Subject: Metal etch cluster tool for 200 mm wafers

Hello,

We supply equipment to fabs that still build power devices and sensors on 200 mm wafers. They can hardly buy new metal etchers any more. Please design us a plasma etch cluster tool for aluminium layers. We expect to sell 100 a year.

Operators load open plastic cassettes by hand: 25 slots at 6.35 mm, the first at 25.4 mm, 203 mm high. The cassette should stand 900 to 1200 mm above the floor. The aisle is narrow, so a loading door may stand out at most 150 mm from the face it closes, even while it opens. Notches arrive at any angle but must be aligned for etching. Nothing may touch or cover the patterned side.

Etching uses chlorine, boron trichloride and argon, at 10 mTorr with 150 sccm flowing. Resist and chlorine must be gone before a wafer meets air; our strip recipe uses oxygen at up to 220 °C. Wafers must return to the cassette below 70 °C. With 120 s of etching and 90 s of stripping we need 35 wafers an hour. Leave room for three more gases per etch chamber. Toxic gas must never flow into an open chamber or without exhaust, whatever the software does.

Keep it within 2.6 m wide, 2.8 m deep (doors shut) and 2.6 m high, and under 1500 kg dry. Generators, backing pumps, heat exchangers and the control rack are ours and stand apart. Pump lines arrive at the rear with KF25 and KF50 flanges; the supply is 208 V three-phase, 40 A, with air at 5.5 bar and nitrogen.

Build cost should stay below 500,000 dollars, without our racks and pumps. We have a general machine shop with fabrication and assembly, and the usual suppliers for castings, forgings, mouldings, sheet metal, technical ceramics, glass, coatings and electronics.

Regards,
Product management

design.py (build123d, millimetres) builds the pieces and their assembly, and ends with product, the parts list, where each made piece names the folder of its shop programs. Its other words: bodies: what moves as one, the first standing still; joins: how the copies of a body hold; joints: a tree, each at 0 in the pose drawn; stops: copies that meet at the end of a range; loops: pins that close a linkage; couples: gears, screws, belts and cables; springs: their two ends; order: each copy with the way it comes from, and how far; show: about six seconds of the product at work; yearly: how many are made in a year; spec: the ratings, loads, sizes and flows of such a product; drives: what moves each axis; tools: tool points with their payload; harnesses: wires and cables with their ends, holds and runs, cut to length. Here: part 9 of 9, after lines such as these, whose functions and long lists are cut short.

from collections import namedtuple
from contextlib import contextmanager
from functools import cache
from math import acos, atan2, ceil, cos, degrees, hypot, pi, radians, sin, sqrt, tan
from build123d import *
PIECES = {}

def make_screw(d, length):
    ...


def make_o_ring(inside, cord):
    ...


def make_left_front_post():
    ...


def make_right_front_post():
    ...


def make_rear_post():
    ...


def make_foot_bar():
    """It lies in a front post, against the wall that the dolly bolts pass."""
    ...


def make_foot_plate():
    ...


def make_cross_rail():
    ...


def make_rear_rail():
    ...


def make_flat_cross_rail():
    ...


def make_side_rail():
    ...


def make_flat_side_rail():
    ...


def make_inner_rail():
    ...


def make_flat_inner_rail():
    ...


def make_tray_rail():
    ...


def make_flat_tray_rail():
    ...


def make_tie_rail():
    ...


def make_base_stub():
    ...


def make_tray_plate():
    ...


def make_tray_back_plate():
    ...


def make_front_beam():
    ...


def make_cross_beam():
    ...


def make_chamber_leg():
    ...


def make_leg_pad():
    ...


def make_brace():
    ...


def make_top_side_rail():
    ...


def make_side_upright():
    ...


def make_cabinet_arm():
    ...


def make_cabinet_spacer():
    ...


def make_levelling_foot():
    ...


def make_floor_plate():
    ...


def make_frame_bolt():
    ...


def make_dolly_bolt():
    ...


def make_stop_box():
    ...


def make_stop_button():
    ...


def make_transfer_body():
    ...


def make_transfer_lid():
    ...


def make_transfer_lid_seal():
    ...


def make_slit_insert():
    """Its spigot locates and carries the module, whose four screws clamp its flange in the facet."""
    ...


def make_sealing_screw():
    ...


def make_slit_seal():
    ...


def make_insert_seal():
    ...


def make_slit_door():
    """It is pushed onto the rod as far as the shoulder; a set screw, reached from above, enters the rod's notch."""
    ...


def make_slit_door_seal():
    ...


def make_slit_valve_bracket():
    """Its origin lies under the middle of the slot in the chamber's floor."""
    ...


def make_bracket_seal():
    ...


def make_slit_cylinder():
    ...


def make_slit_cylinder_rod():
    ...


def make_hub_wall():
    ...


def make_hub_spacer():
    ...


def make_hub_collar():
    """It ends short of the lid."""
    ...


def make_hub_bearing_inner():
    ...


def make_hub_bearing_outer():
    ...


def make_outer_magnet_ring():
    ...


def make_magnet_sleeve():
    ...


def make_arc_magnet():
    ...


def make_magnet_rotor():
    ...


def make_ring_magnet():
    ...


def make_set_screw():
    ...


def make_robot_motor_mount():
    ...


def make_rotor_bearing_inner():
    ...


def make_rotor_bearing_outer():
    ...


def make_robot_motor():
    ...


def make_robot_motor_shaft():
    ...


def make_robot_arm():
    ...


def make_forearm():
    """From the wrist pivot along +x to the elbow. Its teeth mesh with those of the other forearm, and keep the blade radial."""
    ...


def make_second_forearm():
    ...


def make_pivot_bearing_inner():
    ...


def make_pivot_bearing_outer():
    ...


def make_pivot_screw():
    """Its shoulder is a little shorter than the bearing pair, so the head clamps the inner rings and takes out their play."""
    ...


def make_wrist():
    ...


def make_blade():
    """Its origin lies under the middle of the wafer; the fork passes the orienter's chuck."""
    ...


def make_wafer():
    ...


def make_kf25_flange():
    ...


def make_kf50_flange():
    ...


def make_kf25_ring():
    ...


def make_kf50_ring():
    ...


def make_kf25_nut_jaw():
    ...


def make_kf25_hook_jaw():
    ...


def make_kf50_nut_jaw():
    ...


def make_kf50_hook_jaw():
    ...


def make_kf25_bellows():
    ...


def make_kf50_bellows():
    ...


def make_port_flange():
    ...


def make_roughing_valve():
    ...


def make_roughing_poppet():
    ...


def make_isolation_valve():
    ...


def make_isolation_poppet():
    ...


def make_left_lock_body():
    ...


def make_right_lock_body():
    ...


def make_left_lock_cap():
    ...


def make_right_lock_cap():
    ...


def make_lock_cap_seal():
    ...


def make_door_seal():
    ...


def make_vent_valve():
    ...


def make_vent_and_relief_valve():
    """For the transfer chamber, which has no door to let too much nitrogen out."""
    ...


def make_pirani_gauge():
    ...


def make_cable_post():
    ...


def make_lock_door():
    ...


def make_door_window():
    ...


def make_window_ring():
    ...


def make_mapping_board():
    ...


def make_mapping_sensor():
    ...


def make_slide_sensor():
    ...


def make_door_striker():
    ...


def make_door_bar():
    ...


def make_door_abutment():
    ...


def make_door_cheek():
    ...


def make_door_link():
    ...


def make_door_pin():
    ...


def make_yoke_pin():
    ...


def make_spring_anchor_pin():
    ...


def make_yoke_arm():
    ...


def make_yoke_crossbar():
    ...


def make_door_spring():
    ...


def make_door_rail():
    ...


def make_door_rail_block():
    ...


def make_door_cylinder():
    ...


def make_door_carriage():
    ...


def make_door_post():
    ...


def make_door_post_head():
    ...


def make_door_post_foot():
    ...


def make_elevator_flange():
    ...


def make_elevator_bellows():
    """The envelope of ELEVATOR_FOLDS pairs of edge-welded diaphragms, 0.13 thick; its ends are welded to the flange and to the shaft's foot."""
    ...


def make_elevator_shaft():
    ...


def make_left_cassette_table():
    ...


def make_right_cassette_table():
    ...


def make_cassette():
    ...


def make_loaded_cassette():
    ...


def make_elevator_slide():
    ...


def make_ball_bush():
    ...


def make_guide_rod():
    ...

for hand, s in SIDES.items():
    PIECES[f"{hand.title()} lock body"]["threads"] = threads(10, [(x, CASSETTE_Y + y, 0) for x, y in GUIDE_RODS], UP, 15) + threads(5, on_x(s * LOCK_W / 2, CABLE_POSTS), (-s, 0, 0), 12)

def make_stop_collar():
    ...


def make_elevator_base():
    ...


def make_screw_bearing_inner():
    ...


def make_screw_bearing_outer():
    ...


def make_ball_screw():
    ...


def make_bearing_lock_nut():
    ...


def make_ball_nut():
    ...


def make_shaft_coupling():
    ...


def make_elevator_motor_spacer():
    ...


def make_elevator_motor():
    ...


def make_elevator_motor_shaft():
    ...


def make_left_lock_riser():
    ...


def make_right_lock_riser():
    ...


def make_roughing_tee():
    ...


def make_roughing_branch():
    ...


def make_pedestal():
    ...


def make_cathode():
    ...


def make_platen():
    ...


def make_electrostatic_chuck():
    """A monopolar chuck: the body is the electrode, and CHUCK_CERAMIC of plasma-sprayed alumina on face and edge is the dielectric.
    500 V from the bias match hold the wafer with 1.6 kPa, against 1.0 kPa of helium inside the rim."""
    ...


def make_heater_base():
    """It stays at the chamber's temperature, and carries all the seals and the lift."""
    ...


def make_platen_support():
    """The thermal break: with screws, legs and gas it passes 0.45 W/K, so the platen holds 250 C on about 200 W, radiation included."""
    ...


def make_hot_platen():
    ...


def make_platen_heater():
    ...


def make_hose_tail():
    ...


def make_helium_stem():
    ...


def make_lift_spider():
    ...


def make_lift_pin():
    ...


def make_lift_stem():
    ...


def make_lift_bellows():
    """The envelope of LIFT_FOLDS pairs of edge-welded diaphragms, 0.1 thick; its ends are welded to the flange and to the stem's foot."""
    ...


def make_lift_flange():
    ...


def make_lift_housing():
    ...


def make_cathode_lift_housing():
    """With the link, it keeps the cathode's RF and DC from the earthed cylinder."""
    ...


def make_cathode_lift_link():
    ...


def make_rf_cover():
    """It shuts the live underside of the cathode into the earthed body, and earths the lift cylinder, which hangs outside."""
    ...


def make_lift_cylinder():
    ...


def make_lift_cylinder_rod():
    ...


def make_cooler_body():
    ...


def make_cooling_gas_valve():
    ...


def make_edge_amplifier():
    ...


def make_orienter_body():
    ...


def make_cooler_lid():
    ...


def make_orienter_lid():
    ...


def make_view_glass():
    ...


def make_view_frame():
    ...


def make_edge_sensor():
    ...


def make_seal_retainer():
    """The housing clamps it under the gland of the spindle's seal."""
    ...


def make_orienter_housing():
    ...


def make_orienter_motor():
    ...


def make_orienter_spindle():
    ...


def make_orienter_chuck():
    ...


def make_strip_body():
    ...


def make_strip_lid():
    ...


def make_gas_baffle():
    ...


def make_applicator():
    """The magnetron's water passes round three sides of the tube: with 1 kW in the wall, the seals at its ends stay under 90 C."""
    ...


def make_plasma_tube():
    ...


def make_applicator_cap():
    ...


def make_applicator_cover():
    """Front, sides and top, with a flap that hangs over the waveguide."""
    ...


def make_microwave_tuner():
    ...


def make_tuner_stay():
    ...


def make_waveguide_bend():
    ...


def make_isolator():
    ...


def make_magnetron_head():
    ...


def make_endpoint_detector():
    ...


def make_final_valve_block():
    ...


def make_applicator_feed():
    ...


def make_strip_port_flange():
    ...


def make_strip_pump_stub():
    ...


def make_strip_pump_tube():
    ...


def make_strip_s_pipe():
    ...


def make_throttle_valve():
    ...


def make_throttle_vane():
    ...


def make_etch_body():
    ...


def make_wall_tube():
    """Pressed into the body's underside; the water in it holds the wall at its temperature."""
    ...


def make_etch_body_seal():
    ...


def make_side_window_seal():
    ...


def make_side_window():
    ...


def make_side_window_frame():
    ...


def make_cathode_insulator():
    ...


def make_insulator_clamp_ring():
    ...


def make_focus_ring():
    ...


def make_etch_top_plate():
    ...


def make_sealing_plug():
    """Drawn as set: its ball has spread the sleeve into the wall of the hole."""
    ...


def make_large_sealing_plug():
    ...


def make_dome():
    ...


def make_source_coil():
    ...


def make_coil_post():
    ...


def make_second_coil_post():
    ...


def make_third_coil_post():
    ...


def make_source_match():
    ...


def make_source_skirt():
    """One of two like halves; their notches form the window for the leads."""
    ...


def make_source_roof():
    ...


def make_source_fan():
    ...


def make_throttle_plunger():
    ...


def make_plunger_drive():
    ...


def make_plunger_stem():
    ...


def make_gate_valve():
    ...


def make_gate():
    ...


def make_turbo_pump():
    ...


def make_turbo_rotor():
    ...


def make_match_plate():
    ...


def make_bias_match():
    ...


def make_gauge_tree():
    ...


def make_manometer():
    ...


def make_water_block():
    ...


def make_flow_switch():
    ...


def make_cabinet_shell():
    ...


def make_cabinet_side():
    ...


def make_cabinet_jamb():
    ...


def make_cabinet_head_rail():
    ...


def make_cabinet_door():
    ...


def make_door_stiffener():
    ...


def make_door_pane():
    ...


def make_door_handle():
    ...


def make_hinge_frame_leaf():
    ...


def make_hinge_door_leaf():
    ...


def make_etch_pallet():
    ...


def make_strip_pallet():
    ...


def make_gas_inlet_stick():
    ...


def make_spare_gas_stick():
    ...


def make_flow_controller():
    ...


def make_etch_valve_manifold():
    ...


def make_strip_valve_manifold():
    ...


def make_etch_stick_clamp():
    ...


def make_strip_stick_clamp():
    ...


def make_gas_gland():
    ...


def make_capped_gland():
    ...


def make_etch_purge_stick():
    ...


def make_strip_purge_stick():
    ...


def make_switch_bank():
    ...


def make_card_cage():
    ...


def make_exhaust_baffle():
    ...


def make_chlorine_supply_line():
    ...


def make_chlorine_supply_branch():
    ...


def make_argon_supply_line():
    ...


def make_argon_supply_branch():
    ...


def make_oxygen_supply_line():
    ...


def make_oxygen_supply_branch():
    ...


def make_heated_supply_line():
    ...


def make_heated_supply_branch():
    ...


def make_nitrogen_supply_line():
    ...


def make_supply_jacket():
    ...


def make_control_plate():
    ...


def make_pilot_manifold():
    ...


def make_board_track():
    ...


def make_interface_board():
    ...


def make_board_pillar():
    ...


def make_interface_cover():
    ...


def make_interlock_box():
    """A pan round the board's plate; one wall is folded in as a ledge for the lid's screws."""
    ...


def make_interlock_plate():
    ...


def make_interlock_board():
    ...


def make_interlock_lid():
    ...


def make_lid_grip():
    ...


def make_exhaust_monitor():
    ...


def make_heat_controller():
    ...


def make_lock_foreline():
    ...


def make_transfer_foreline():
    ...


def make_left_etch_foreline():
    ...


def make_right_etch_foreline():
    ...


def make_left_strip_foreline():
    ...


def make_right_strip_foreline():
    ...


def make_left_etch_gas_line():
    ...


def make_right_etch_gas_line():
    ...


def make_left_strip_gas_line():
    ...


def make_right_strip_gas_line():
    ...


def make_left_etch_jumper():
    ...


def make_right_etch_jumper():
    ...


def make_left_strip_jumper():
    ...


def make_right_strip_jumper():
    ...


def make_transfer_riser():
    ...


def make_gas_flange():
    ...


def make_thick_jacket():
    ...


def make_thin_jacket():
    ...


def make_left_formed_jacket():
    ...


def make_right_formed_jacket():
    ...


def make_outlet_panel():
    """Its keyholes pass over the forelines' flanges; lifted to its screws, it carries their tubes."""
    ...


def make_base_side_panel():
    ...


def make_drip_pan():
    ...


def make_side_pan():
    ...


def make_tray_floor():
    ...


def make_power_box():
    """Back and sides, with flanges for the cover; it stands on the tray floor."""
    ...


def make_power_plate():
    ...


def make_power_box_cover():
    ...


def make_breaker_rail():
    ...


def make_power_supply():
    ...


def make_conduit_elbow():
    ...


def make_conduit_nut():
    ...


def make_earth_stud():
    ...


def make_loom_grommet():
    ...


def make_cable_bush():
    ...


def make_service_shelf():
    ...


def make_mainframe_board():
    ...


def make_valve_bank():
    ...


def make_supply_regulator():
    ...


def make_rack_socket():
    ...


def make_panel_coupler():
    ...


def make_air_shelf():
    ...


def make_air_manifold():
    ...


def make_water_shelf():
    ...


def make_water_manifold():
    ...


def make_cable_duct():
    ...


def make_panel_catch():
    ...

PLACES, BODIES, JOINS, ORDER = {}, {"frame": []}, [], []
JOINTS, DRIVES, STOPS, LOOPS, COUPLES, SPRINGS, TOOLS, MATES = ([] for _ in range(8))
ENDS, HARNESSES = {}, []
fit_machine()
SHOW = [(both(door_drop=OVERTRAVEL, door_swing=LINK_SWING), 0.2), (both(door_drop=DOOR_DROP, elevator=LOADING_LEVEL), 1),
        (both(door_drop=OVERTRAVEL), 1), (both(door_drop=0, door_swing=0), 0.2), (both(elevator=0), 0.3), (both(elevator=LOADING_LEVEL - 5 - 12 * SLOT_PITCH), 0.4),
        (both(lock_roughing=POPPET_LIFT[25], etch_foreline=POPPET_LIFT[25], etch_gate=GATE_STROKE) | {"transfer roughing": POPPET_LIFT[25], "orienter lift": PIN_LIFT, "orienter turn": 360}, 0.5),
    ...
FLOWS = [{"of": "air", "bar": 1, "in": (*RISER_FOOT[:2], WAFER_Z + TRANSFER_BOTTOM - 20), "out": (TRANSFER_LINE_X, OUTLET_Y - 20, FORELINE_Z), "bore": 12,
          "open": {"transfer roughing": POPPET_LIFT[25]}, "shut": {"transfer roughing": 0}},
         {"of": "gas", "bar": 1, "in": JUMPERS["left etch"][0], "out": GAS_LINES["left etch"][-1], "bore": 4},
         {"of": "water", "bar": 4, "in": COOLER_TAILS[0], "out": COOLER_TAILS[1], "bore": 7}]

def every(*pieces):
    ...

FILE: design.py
def copies(name, piece):
    return [at * piece for at in PLACES[name]]


if __name__ == "__main__":
    assembly = Compound(children=[
        *copies("Front beam", make_front_beam()),  # Front beam
        *copies("Flat inner rail", make_flat_inner_rail()),  # Flat inner rail
        *copies("Flat cross rail", make_flat_cross_rail()),  # Flat cross rail
        *copies("Drip pan", make_drip_pan()),  # Drip pan
        *copies("Side pan", make_side_pan()),  # Side pan
        *copies("Base stub", make_base_stub()),  # Base stub
        *copies("Flat tray rail", make_flat_tray_rail()),  # Flat tray rail
        *copies("Left front post", make_left_front_post()),  # Left front post
        *copies("Rear post", make_rear_post()),  # Rear post
        *copies("Foot bar", make_foot_bar()),  # Foot bar
        *copies("Foot plate", make_foot_plate()),  # Foot plate
        *copies("Flat side rail", make_flat_side_rail()),  # Flat side rail
        *copies("Side rail", make_side_rail()),  # Side rail
        *copies("Tray rail", make_tray_rail()),  # Tray rail
        *copies("Inner rail", make_inner_rail()),  # Inner rail
        *copies("Tie rail", make_tie_rail()),  # Tie rail
        *copies("Tray back plate", make_tray_back_plate()),  # Tray back plate
        *copies("Right front post", make_right_front_post()),  # Right front post
        *copies("Tray plate", make_tray_plate()),  # Tray plate
        *copies("Rear rail", make_rear_rail()),  # Rear rail
        *copies("Cross beam", make_cross_beam()),  # Cross beam
        *copies("Chamber leg", make_chamber_leg()),  # Chamber leg
        *copies("Leg pad", make_leg_pad()),  # Leg pad
        *copies("Cross rail", make_cross_rail()),  # Cross rail
        *copies("Brace", make_brace()),  # Brace
        *copies("Cabinet arm", make_cabinet_arm()),  # Cabinet arm
        *copies("Cabinet spacer", make_cabinet_spacer()),  # Cabinet spacer
        *copies("Levelling foot", make_levelling_foot()),  # Levelling foot
        *copies("Floor plate", make_floor_plate()),  # Floor plate
        *copies("Dolly bolt", make_dolly_bolt()),  # Dolly bolt
        *copies("Base side panel", make_base_side_panel()),  # Base side panel
        *copies("Service shelf", make_service_shelf()),  # Service shelf
        *copies("Board pillar", make_board_pillar()),  # Board pillar
        *copies("Mainframe board", make_mainframe_board()),  # Mainframe board
        *copies("Valve bank", make_valve_bank()),  # Valve bank
        *copies("Tray floor", make_tray_floor()),  # Tray floor
        *copies("Power box", make_power_box()),  # Power box
        *copies("Power plate", make_power_plate()),  # Power plate
        *copies("Power supply", make_power_supply()),  # Power supply
        *copies("Breaker rail", make_breaker_rail()),  # Breaker rail
        *copies("Earth stud", make_earth_stud()),  # Earth stud
        *copies("Conduit elbow", make_conduit_elbow()),  # Conduit elbow
        *copies("Conduit nut", make_conduit_nut()),  # Conduit nut
        *copies("Loom grommet", make_loom_grommet()),  # Loom grommet
        *copies("Cable bush", make_cable_bush()),  # Cable bush
        *copies("Air shelf", make_air_shelf()),  # Air shelf
        *copies("Air manifold", make_air_manifold()),  # Air manifold
        *copies("Water shelf", make_water_shelf()),  # Water shelf
        *copies("Water manifold", make_water_manifold()),  # Water manifold
        *copies("Cable duct", make_cable_duct()),  # Cable duct
        *copies("Panel catch", make_panel_catch()),  # Panel catch
        *copies("Lock foreline", make_lock_foreline()),  # Lock foreline
        *copies("KF25 flange", make_kf25_flange()),  # KF25 flange
        *copies("Transfer foreline", make_transfer_foreline()),  # Transfer foreline
        *copies("Left etch foreline", make_left_etch_foreline()),  # Left etch foreline
        *copies("Left strip foreline", make_left_strip_foreline()),  # Left strip foreline
        *copies("KF50 flange", make_kf50_flange()),  # KF50 flange
        *copies("Right etch foreline", make_right_etch_foreline()),  # Right etch foreline
        *copies("Right strip foreline", make_right_strip_foreline()),  # Right strip foreline
        *copies("Left etch gas line", make_left_etch_gas_line()),  # Left etch gas line
        *copies("Gas flange", make_gas_flange()),  # Gas flange
        *copies("Thick jacket", make_thick_jacket()),  # Thick jacket
        *copies("Left formed jacket", make_left_formed_jacket()),  # Left formed jacket
        *copies("Left strip gas line", make_left_strip_gas_line()),  # Left strip gas line
        *copies("Thin jacket", make_thin_jacket()),  # Thin jacket
        *copies("Right etch gas line", make_right_etch_gas_line()),  # Right etch gas line
        *copies("Right formed jacket", make_right_formed_jacket()),  # Right formed jacket
        *copies("Right strip gas line", make_right_strip_gas_line()),  # Right strip gas line
        *copies("Transfer body", make_transfer_body()),  # Transfer body
        *copies("Hub wall", make_hub_wall()),  # Hub wall
        *copies("Outer magnet ring", make_outer_magnet_ring()),  # Outer magnet ring
        *copies("Arc magnet", make_arc_magnet()),  # Arc magnet
        *copies("Magnet sleeve", make_magnet_sleeve()),  # Magnet sleeve
        *copies("Hub bearing outer", make_hub_bearing_outer()),  # Hub bearing outer
        *copies("Hub bearing inner", make_hub_bearing_inner()),  # Hub bearing inner
        *copies("Robot arm", make_robot_arm()),  # Robot arm
        *copies("Hub spacer", make_hub_spacer()),  # Hub spacer
        *copies("Hub collar", make_hub_collar()),  # Hub collar
        *copies("Wrist", make_wrist()),  # Wrist
        *copies("Forearm", make_forearm()),  # Forearm
        *copies("Pivot bearing outer", make_pivot_bearing_outer()),  # Pivot bearing outer
        *copies("Pivot bearing inner", make_pivot_bearing_inner()),  # Pivot bearing inner
        *copies("Pivot screw", make_pivot_screw()),  # Pivot screw
        *copies("Second forearm", make_second_forearm()),  # Second forearm
        *copies("Blade", make_blade()),  # Blade
        *copies("Wafer", make_wafer()),  # Wafer
        *copies("Robot motor mount", make_robot_motor_mount()),  # Robot motor mount
        *copies("Rotor bearing outer", make_rotor_bearing_outer()),  # Rotor bearing outer
        *copies("Rotor bearing inner", make_rotor_bearing_inner()),  # Rotor bearing inner
        *copies("Robot motor", make_robot_motor()),  # Robot motor
        *copies("Robot motor shaft", make_robot_motor_shaft()),  # Robot motor shaft
        *copies("Magnet rotor", make_magnet_rotor()),  # Magnet rotor
        *copies("Ring magnet", make_ring_magnet()),  # Ring magnet
        *copies("Set screw", make_set_screw()),  # Set screw
        *copies("Port flange", make_port_flange()),  # Port flange
        *copies("Transfer riser", make_transfer_riser()),  # Transfer riser
        *copies("Pirani gauge", make_pirani_gauge()),  # Pirani gauge
        *copies("Vent valve", make_vent_valve()),  # Vent valve
        *copies("Vent and relief valve", make_vent_and_relief_valve()),  # Vent and relief valve
        *copies("Slit valve bracket", make_slit_valve_bracket()),  # Slit valve bracket
        *copies("Bracket seal", make_bracket_seal()),  # Bracket seal

        *copies("Slit cylinder", make_slit_cylinder()),  # Slit cylinder
        *copies("Slit cylinder rod", make_slit_cylinder_rod()),  # Slit cylinder rod
        *copies("Slit door", make_slit_door()),  # Slit door
        *copies("Slit door seal", make_slit_door_seal()),  # Slit door seal
        *copies("Insert seal", make_insert_seal()),  # Insert seal
        *copies("Slit insert", make_slit_insert()),  # Slit insert
        *copies("Slit seal", make_slit_seal()),  # Slit seal
        *copies("Etch body", make_etch_body()),  # Etch body
        *copies("Wall tube", make_wall_tube()),  # Wall tube
        *copies("Cathode", make_cathode()),  # Cathode
        *copies("Lift flange", make_lift_flange()),  # Lift flange
        *copies("Lift bellows", make_lift_bellows()),  # Lift bellows
        *copies("Lift stem", make_lift_stem()),  # Lift stem
        *copies("Cathode lift link", make_cathode_lift_link()),  # Cathode lift link
        *copies("Cathode lift housing", make_cathode_lift_housing()),  # Cathode lift housing
        *copies("Lift spider", make_lift_spider()),  # Lift spider
        *copies("Lift pin", make_lift_pin()),  # Lift pin
        *copies("Hose tail", make_hose_tail()),  # Hose tail
        *copies("Electrostatic chuck", make_electrostatic_chuck()),  # Electrostatic chuck
        *copies("Helium stem", make_helium_stem()),  # Helium stem
        *copies("Cathode insulator", make_cathode_insulator()),  # Cathode insulator
        *copies("Insulator clamp ring", make_insulator_clamp_ring()),  # Insulator clamp ring
        *copies("Focus ring", make_focus_ring()),  # Focus ring
        *copies("Side window seal", make_side_window_seal()),  # Side window seal
        *copies("Side window", make_side_window()),  # Side window
        *copies("Side window frame", make_side_window_frame()),  # Side window frame
        *copies("Etch body seal", make_etch_body_seal()),  # Etch body seal
        *copies("Etch top plate", make_etch_top_plate()),  # Etch top plate
        *copies("Sealing plug", make_sealing_plug()),  # Sealing plug
        *copies("Plunger drive", make_plunger_drive()),  # Plunger drive
        *copies("Plunger stem", make_plunger_stem()),  # Plunger stem
        *copies("Throttle plunger", make_throttle_plunger()),  # Throttle plunger
        *copies("Dome", make_dome()),  # Dome
        *copies("Source match", make_source_match()),  # Source match
        *copies("Source coil", make_source_coil()),  # Source coil
        *copies("Coil post", make_coil_post()),  # Coil post
        *copies("Second coil post", make_second_coil_post()),  # Second coil post
        *copies("Third coil post", make_third_coil_post()),  # Third coil post
        *copies("Source skirt", make_source_skirt()),  # Source skirt
        *copies("Source roof", make_source_roof()),  # Source roof
        *copies("Source fan", make_source_fan()),  # Source fan
        *copies("Match plate", make_match_plate()),  # Match plate
        *copies("Gauge tree", make_gauge_tree()),  # Gauge tree
        *copies("Gate valve", make_gate_valve()),  # Gate valve
        *copies("Gate", make_gate()),  # Gate
        *copies("Turbo pump", make_turbo_pump()),  # Turbo pump
        *copies("Turbo rotor", make_turbo_rotor()),  # Turbo rotor
        *copies("KF25 ring", make_kf25_ring()),  # KF25 ring
        *copies("Roughing valve", make_roughing_valve()),  # Roughing valve
        *copies("Roughing poppet", make_roughing_poppet()),  # Roughing poppet
        *copies("KF25 hook jaw", make_kf25_hook_jaw()),  # KF25 hook jaw
        *copies("KF25 nut jaw", make_kf25_nut_jaw()),  # KF25 nut jaw
        *copies("Bias match", make_bias_match()),  # Bias match
        *copies("Manometer", make_manometer()),  # Manometer
        *copies("Water block", make_water_block()),  # Water block
        *copies("Flow switch", make_flow_switch()),  # Flow switch
        *copies("RF cover", make_rf_cover()),  # RF cover
        *copies("Lift cylinder", make_lift_cylinder()),  # Lift cylinder
        *copies("Lift cylinder rod", make_lift_cylinder_rod()),  # Lift cylinder rod
        *copies("Sealing screw", make_sealing_screw()),  # Sealing screw
        *copies("Strip body", make_strip_body()),  # Strip body
        *copies("Large sealing plug", make_large_sealing_plug()),  # Large sealing plug
        *copies("Heater base", make_heater_base()),  # Heater base
        *copies("Lift housing", make_lift_housing()),  # Lift housing
        *copies("Platen support", make_platen_support()),  # Platen support
        *copies("Hot platen", make_hot_platen()),  # Hot platen
        *copies("Platen heater", make_platen_heater()),  # Platen heater
        *copies("Endpoint detector", make_endpoint_detector()),  # Endpoint detector
        *copies("Strip lid", make_strip_lid()),  # Strip lid
        *copies("Gas baffle", make_gas_baffle()),  # Gas baffle
        *copies("Strip port flange", make_strip_port_flange()),  # Strip port flange
        *copies("Strip pump stub", make_strip_pump_stub()),  # Strip pump stub
        *copies("Strip pump tube", make_strip_pump_tube()),  # Strip pump tube
        *copies("KF50 ring", make_kf50_ring()),  # KF50 ring
        *copies("Isolation valve", make_isolation_valve()),  # Isolation valve
        *copies("Isolation poppet", make_isolation_poppet()),  # Isolation poppet
        *copies("KF50 hook jaw", make_kf50_hook_jaw()),  # KF50 hook jaw
        *copies("KF50 nut jaw", make_kf50_nut_jaw()),  # KF50 nut jaw
        *copies("Throttle valve", make_throttle_valve()),  # Throttle valve
        *copies("Throttle vane", make_throttle_vane()),  # Throttle vane
        *copies("Strip S-pipe", make_strip_s_pipe()),  # Strip S-pipe
        *copies("KF50 bellows", make_kf50_bellows()),  # KF50 bellows
        *copies("Applicator", make_applicator()),  # Applicator
        *copies("Plasma tube", make_plasma_tube()),  # Plasma tube
        *copies("Applicator cap", make_applicator_cap()),  # Applicator cap
        *copies("Tuner stay", make_tuner_stay()),  # Tuner stay
        *copies("Microwave tuner", make_microwave_tuner()),  # Microwave tuner
        *copies("Applicator cover", make_applicator_cover()),  # Applicator cover
        *copies("Final valve block", make_final_valve_block()),  # Final valve block
        *copies("Applicator feed", make_applicator_feed()),  # Applicator feed
        *copies("Waveguide bend", make_waveguide_bend()),  # Waveguide bend
        *copies("Isolator", make_isolator()),  # Isolator
        *copies("Magnetron head", make_magnetron_head()),  # Magnetron head
        *copies("Cooler body", make_cooler_body()),  # Cooler body
        *copies("Pedestal", make_pedestal()),  # Pedestal
        *copies("Platen", make_platen()),  # Platen
        *copies("Cooling gas valve", make_cooling_gas_valve()),  # Cooling gas valve
        *copies("View glass", make_view_glass()),  # View glass
        *copies("View frame", make_view_frame()),  # View frame
        *copies("Cooler lid", make_cooler_lid()),  # Cooler lid
        *copies("Orienter body", make_orienter_body()),  # Orienter body
        *copies("Seal retainer", make_seal_retainer()),  # Seal retainer
        *copies("Orienter motor", make_orienter_motor()),  # Orienter motor
        *copies("Orienter spindle", make_orienter_spindle()),  # Orienter spindle
        *copies("Orienter housing", make_orienter_housing()),  # Orienter housing
        *copies("Orienter chuck", make_orienter_chuck()),  # Orienter chuck
        *copies("Edge amplifier", make_edge_amplifier()),  # Edge amplifier
        *copies("Orienter lid", make_orienter_lid()),  # Orienter lid
        *copies("Edge sensor", make_edge_sensor()),  # Edge sensor
        *copies("Left lock body", make_left_lock_body()),  # Left lock body
        *copies("Door abutment", make_door_abutment()),  # Door abutment
        *copies("Lock door", make_lock_door()),  # Lock door
        *copies("Door seal", make_door_seal()),  # Door seal
        *copies("Door window", make_door_window()),  # Door window
        *copies("Window ring", make_window_ring()),  # Window ring
        *copies("Slide sensor", make_slide_sensor()),  # Slide sensor
        *copies("Door cheek", make_door_cheek()),  # Door cheek
        *copies("Door pin", make_door_pin()),  # Door pin
        *copies("Mapping board", make_mapping_board()),  # Mapping board
        *copies("Mapping sensor", make_mapping_sensor()),  # Mapping sensor
        *copies("Door striker", make_door_striker()),  # Door striker
        *copies("Door bar", make_door_bar()),  # Door bar
        *copies("Door rail", make_door_rail()),  # Door rail
        *copies("Door rail block", make_door_rail_block()),  # Door rail block
        *copies("Door link", make_door_link()),  # Door link
        *copies("Door spring", make_door_spring()),  # Door spring
        *copies("Yoke arm", make_yoke_arm()),  # Yoke arm
        *copies("Yoke pin", make_yoke_pin()),  # Yoke pin
        *copies("Spring anchor pin", make_spring_anchor_pin()),  # Spring anchor pin
        *copies("Yoke crossbar", make_yoke_crossbar()),  # Yoke crossbar
        *copies("Door post", make_door_post()),  # Door post
        *copies("Door post head", make_door_post_head()),  # Door post head
        *copies("Door post foot", make_door_post_foot()),  # Door post foot
        *copies("Door cylinder", make_door_cylinder()),  # Door cylinder
        *copies("Door carriage", make_door_carriage()),  # Door carriage
        *copies("Elevator flange", make_elevator_flange()),  # Elevator flange
        *copies("Elevator bellows", make_elevator_bellows()),  # Elevator bellows
        *copies("Elevator shaft", make_elevator_shaft()),  # Elevator shaft
        *copies("Guide rod", make_guide_rod()),  # Guide rod
        *copies("Stop collar", make_stop_collar()),  # Stop collar
        *copies("Elevator slide", make_elevator_slide()),  # Elevator slide
        *copies("Ball bush", make_ball_bush()),  # Ball bush
        *copies("Ball screw", make_ball_screw()),  # Ball screw
        *copies("Ball nut", make_ball_nut()),  # Ball nut
        *copies("Elevator base", make_elevator_base()),  # Elevator base
        *copies("Screw bearing outer", make_screw_bearing_outer()),  # Screw bearing outer
        *copies("Screw bearing inner", make_screw_bearing_inner()),  # Screw bearing inner
        *copies("Bearing lock nut", make_bearing_lock_nut()),  # Bearing lock nut
        *copies("Elevator motor spacer", make_elevator_motor_spacer()),  # Elevator motor spacer
        *copies("Shaft coupling", make_shaft_coupling()),  # Shaft coupling
        *copies("Elevator motor", make_elevator_motor()),  # Elevator motor
        *copies("Elevator motor shaft", make_elevator_motor_shaft()),  # Elevator motor shaft
        *copies("Left cassette table", make_left_cassette_table()),  # Left cassette table
        *copies("Cassette", make_cassette()),  # Cassette
        *copies("Left lock riser", make_left_lock_riser()),  # Left lock riser
        *copies("Lock cap seal", make_lock_cap_seal()),  # Lock cap seal
        *copies("Left lock cap", make_left_lock_cap()),  # Left lock cap
        *copies("Cable post", make_cable_post()),  # Cable post
        *copies("Right lock body", make_right_lock_body()),  # Right lock body
        *copies("Right cassette table", make_right_cassette_table()),  # Right cassette table
        *copies("Loaded cassette", make_loaded_cassette()),  # Loaded cassette
        *copies("Right lock riser", make_right_lock_riser()),  # Right lock riser
        *copies("Right lock cap", make_right_lock_cap()),  # Right lock cap
        *copies("Transfer lid seal", make_transfer_lid_seal()),  # Transfer lid seal
        *copies("Transfer lid", make_transfer_lid()),  # Transfer lid
        *copies("KF25 bellows", make_kf25_bellows()),  # KF25 bellows
        *copies("Roughing tee", make_roughing_tee()),  # Roughing tee
        *copies("Roughing branch", make_roughing_branch()),  # Roughing branch
        *copies("Outlet panel", make_outlet_panel()),  # Outlet panel
        *copies("Supply regulator", make_supply_regulator()),  # Supply regulator
        *copies("Rack socket", make_rack_socket()),  # Rack socket
        *copies("Panel coupler", make_panel_coupler()),  # Panel coupler
        *copies("Top side rail", make_top_side_rail()),  # Top side rail
        *copies("Side upright", make_side_upright()),  # Side upright
        *copies("Frame bolt", make_frame_bolt()),  # Frame bolt
        *copies("Stop box", make_stop_box()),  # Stop box
        *copies("Stop button", make_stop_button()),  # Stop button
        *copies("Cabinet shell", make_cabinet_shell()),  # Cabinet shell
        *copies("Cabinet side", make_cabinet_side()),  # Cabinet side
        *copies("Cabinet jamb", make_cabinet_jamb()),  # Cabinet jamb
        *copies("Cabinet head rail", make_cabinet_head_rail()),  # Cabinet head rail
        *copies("Control plate", make_control_plate()),  # Control plate
        *copies("Pilot manifold", make_pilot_manifold()),  # Pilot manifold
        *copies("Board track", make_board_track()),  # Board track
        *copies("Interface board", make_interface_board()),  # Interface board
        *copies("Interface cover", make_interface_cover()),  # Interface cover
        *copies("Interlock plate", make_interlock_plate()),  # Interlock plate
        *copies("Interlock box", make_interlock_box()),  # Interlock box
        *copies("Interlock board", make_interlock_board()),  # Interlock board
        *copies("Strip pallet", make_strip_pallet()),  # Strip pallet
        *copies("Strip valve manifold", make_strip_valve_manifold()),  # Strip valve manifold
        *copies("Flow controller", make_flow_controller()),  # Flow controller
        *copies("Spare gas stick", make_spare_gas_stick()),  # Spare gas stick
        *copies("Gas inlet stick", make_gas_inlet_stick()),  # Gas inlet stick
        *copies("Strip stick clamp", make_strip_stick_clamp()),  # Strip stick clamp
        *copies("Strip purge stick", make_strip_purge_stick()),  # Strip purge stick
        *copies("Card cage", make_card_cage()),  # Card cage
        *copies("Exhaust baffle", make_exhaust_baffle()),  # Exhaust baffle
        *copies("Etch pallet", make_etch_pallet()),  # Etch pallet
        *copies("Etch valve manifold", make_etch_valve_manifold()),  # Etch valve manifold
        *copies("Etch stick clamp", make_etch_stick_clamp()),  # Etch stick clamp
        *copies("Etch purge stick", make_etch_purge_stick()),  # Etch purge stick
        *copies("Exhaust monitor", make_exhaust_monitor()),  # Exhaust monitor
        *copies("Switch bank", make_switch_bank()),  # Switch bank
        *copies("Heat controller", make_heat_controller()),  # Heat controller
        *copies("Nitrogen supply line", make_nitrogen_supply_line()),  # Nitrogen supply line
        *copies("Capped gland", make_capped_gland()),  # Capped gland
        *copies("Oxygen supply line", make_oxygen_supply_line()),  # Oxygen supply line
        *copies("Oxygen supply branch", make_oxygen_supply_branch()),  # Oxygen supply branch
        *copies("Heated supply line", make_heated_supply_line()),  # Heated supply line
        *copies("Heated supply branch", make_heated_supply_branch()),  # Heated supply branch
        *copies("Supply jacket", make_supply_jacket()),  # Supply jacket
        *copies("Argon supply line", make_argon_supply_line()),  # Argon supply line
        *copies("Argon supply branch", make_argon_supply_branch()),  # Argon supply branch
        *copies("Chlorine supply line", make_chlorine_supply_line()),  # Chlorine supply line
        *copies("Chlorine supply branch", make_chlorine_supply_branch()),  # Chlorine supply branch
        *copies("Left etch jumper", make_left_etch_jumper()),  # Left etch jumper
        *copies("Gas gland", make_gas_gland()),  # Gas gland
        *copies("Left strip jumper", make_left_strip_jumper()),  # Left strip jumper
        *copies("Right etch jumper", make_right_etch_jumper()),  # Right etch jumper
        *copies("Right strip jumper", make_right_strip_jumper()),  # Right strip jumper
        *copies("Power box cover", make_power_box_cover()),  # Power box cover
        *copies("Interlock lid", make_interlock_lid()),  # Interlock lid
        *copies("Lid grip", make_lid_grip()),  # Lid grip
        *copies("Cabinet door", make_cabinet_door()),  # Cabinet door
        *copies("Door stiffener", make_door_stiffener()),  # Door stiffener
        *copies("Door handle", make_door_handle()),  # Door handle
        *copies("Hinge frame leaf", make_hinge_frame_leaf()),  # Hinge frame leaf
        *copies("Hinge door leaf", make_hinge_door_leaf()),  # Hinge door leaf
        *copies("Door pane", make_door_pane()),  # Door pane
        *copies("O-ring 7x3.5", make_o_ring(7, 3.5)),  # O-ring 7x3.5
        *copies("O-ring 12x2.5", make_o_ring(12, 2.5)),  # O-ring 12x2.5
        *copies("O-ring 16x2.5", make_o_ring(16, 2.5)),  # O-ring 16x2.5
        *copies("O-ring 30x3.5", make_o_ring(30, 3.5)),  # O-ring 30x3.5
        *copies("O-ring 32x3.5", make_o_ring(32, 3.5)),  # O-ring 32x3.5
        *copies("O-ring 44x3.5", make_o_ring(44, 3.5)),  # O-ring 44x3.5
        *copies("O-ring 47x3.5", make_o_ring(47, 3.5)),  # O-ring 47x3.5
        *copies("O-ring 57x3.5", make_o_ring(57, 3.5)),  # O-ring 57x3.5
        *copies("O-ring 72x3.5", make_o_ring(72, 3.5)),  # O-ring 72x3.5
        *copies("O-ring 114x3.5", make_o_ring(114, 3.5)),  # O-ring 114x3.5
        *copies("O-ring 120x3.5", make_o_ring(120, 3.5)),  # O-ring 120x3.5
        *copies("O-ring 155x3.5", make_o_ring(155, 3.5)),  # O-ring 155x3.5
        *copies("O-ring 158x3.5", make_o_ring(158, 3.5)),  # O-ring 158x3.5
        *copies("O-ring 182x3.5", make_o_ring(182, 3.5)),  # O-ring 182x3.5
        *copies("O-ring 201x3.5", make_o_ring(201, 3.5)),  # O-ring 201x3.5
        *copies("O-ring 216x3.5", make_o_ring(216, 3.5)),  # O-ring 216x3.5
        *copies("O-ring 228x3.5", make_o_ring(228, 3.5)),  # O-ring 228x3.5
        *copies("O-ring 270x3.5", make_o_ring(270, 3.5)),  # O-ring 270x3.5
        *copies("O-ring 292x3.5", make_o_ring(292, 3.5)),  # O-ring 292x3.5
        *copies("O-ring 374x3.5", make_o_ring(374, 3.5)),  # O-ring 374x3.5
        *copies("Screw M3x6", make_screw(3, 6)),  # Screw M3x6
        *copies("Screw M3x8", make_screw(3, 8)),  # Screw M3x8
        *copies("Screw M4x6", make_screw(4, 6)),  # Screw M4x6
        *copies("Screw M4x8", make_screw(4, 8)),  # Screw M4x8
        *copies("Screw M4x10", make_screw(4, 10)),  # Screw M4x10
        *copies("Screw M4x12", make_screw(4, 12)),  # Screw M4x12
        *copies("Screw M4x16", make_screw(4, 16)),  # Screw M4x16
        *copies("Screw M4x20", make_screw(4, 20)),  # Screw M4x20
        *copies("Screw M4x25", make_screw(4, 25)),  # Screw M4x25
        *copies("Screw M4x30", make_screw(4, 30)),  # Screw M4x30
        *copies("Screw M4x60", make_screw(4, 60)),  # Screw M4x60
        *copies("Screw M4x65", make_screw(4, 65)),  # Screw M4x65
        *copies("Screw M5x10", make_screw(5, 10)),  # Screw M5x10
        *copies("Screw M5x12", make_screw(5, 12)),  # Screw M5x12
        *copies("Screw M5x16", make_screw(5, 16)),  # Screw M5x16
        *copies("Screw M5x18", make_screw(5, 18)),  # Screw M5x18
        *copies("Screw M5x25", make_screw(5, 25)),  # Screw M5x25
        *copies("Screw M5x50", make_screw(5, 50)),  # Screw M5x50
        *copies("Screw M5x100", make_screw(5, 100)),  # Screw M5x100
        *copies("Screw M5x120", make_screw(5, 120)),  # Screw M5x120
        *copies("Screw M6x8", make_screw(6, 8)),  # Screw M6x8
        *copies("Screw M6x16", make_screw(6, 16)),  # Screw M6x16
        *copies("Screw M6x20", make_screw(6, 20)),  # Screw M6x20
        *copies("Screw M6x25", make_screw(6, 25)),  # Screw M6x25
        *copies("Screw M6x30", make_screw(6, 30)),  # Screw M6x30
        *copies("Screw M6x35", make_screw(6, 35)),  # Screw M6x35
        *copies("Screw M6x50", make_screw(6, 50)),  # Screw M6x50
        *copies("Screw M8x16", make_screw(8, 16)),  # Screw M8x16
        *copies("Screw M8x25", make_screw(8, 25)),  # Screw M8x25
        *copies("Screw M8x30", make_screw(8, 30)),  # Screw M8x30
        *copies("Screw M10x25", make_screw(10, 25)),  # Screw M10x25
        *copies("Screw M10x30", make_screw(10, 30)),  # Screw M10x30
        *copies("Screw M10x100", make_screw(10, 100)),  # Screw M10x100
    ])

product = {
    "name": "Metal plasma etch cluster tool, 200 mm", "yearly": 100,
    "pieces": PIECES, "bodies": BODIES, "joins": JOINS, "joints": JOINTS, "stops": STOPS, "loops": LOOPS, "couples": COUPLES,
    "springs": SPRINGS, "drives": DRIVES, "tools": TOOLS,
    # Supplies, all from racks that stand apart:
    #   208 V three-phase 40 A, from the lockable main breaker of the AC rack: conduit elbow > isolator, breakers and contactor in the power box > 24 V 20 A supply (outputs fused at 12 A), heat controllers
    #   24 V and RS-485 for the throttles (4 x 1.5 A), the orienter (1 A), the instruments (7.5 A) and the gas cabinet (4.9 A),
    #   and 140 V for the turbo pumps (2 x 500 W): couplers on the outlet panel
    #   RS-485 and the stop loop, which drops the contactor: rack socket on the outlet panel > mainframe board
    #   RF 2 MHz 1600 W to each source match, 13.56 MHz 500 W to each bias match, 4 kV 0.6 A to each magnetron head, helium: the two umbilicals
    #   air 5.5 bar and nitrogen: regulators on the outlet panel; coolant 8 l/min a loop: supply and return manifold,
    #   from three heat exchangers (walls 80 C, cathodes 45 C, magnetrons and cool-down station 20 C)
    # Loads:
    #   robot motors 2 x 1.4 A and elevator motors 2 x 2.8 A with brakes, each with its drive built in; gauges; mapping boards: mainframe board
    #   door, slit, roughing and vent valves: valve bank; lifts, gates, cooling gas, final, isolation and foreline valves: air manifold
    #   source match with its fan, manometer, pressure switch and lift switches: the hub in each bias match
    #   tuner, manometer and lift switches: the hub in each endpoint detector; edge sensor and lift switches: edge amplifier
    #   platen heaters 2 x 1000 W and line jackets 320 W: heater breaker and contactor, through the two heat controllers
    #   gas valves: interface boards > pilot manifolds, on nitrogen; flow controllers and transducers: interface boards > card cages
    #   stop buttons (left rear post, clean room wall), switch banks, exhaust monitor, flow switches and the pressure switches' second poles: interlock board, which opens the stop loop and drops the pilot valves
    "harnesses": HARNESSES,
    "order": ORDER,
    "show": [{"move": move, "seconds": seconds} for move, seconds in SHOW],
    "spec": {
        "grams": 1300000,  # an estimate, dry, without pumps and racks
        "mates": MATES, "wafer": 200, "volts": 208, "watts": 12000, "mbar": 0.007, "range_c": [20, 250], "rpm": 36000,
        "vacuum": every("Transfer body", "Left lock body", "Right lock body", "Etch body", "Strip body", "Cooler body", "Orienter body"),
        "wetted": every("Etch body", "Etch top plate", "Dome", "Focus ring", "Electrostatic chuck", "Strip body", "Plasma tube", "Left etch gas line", "Right etch gas line"),
        "meets": ["Cl2", "BCl3", "O2 plasma"], "flows": FLOWS,
    },
}
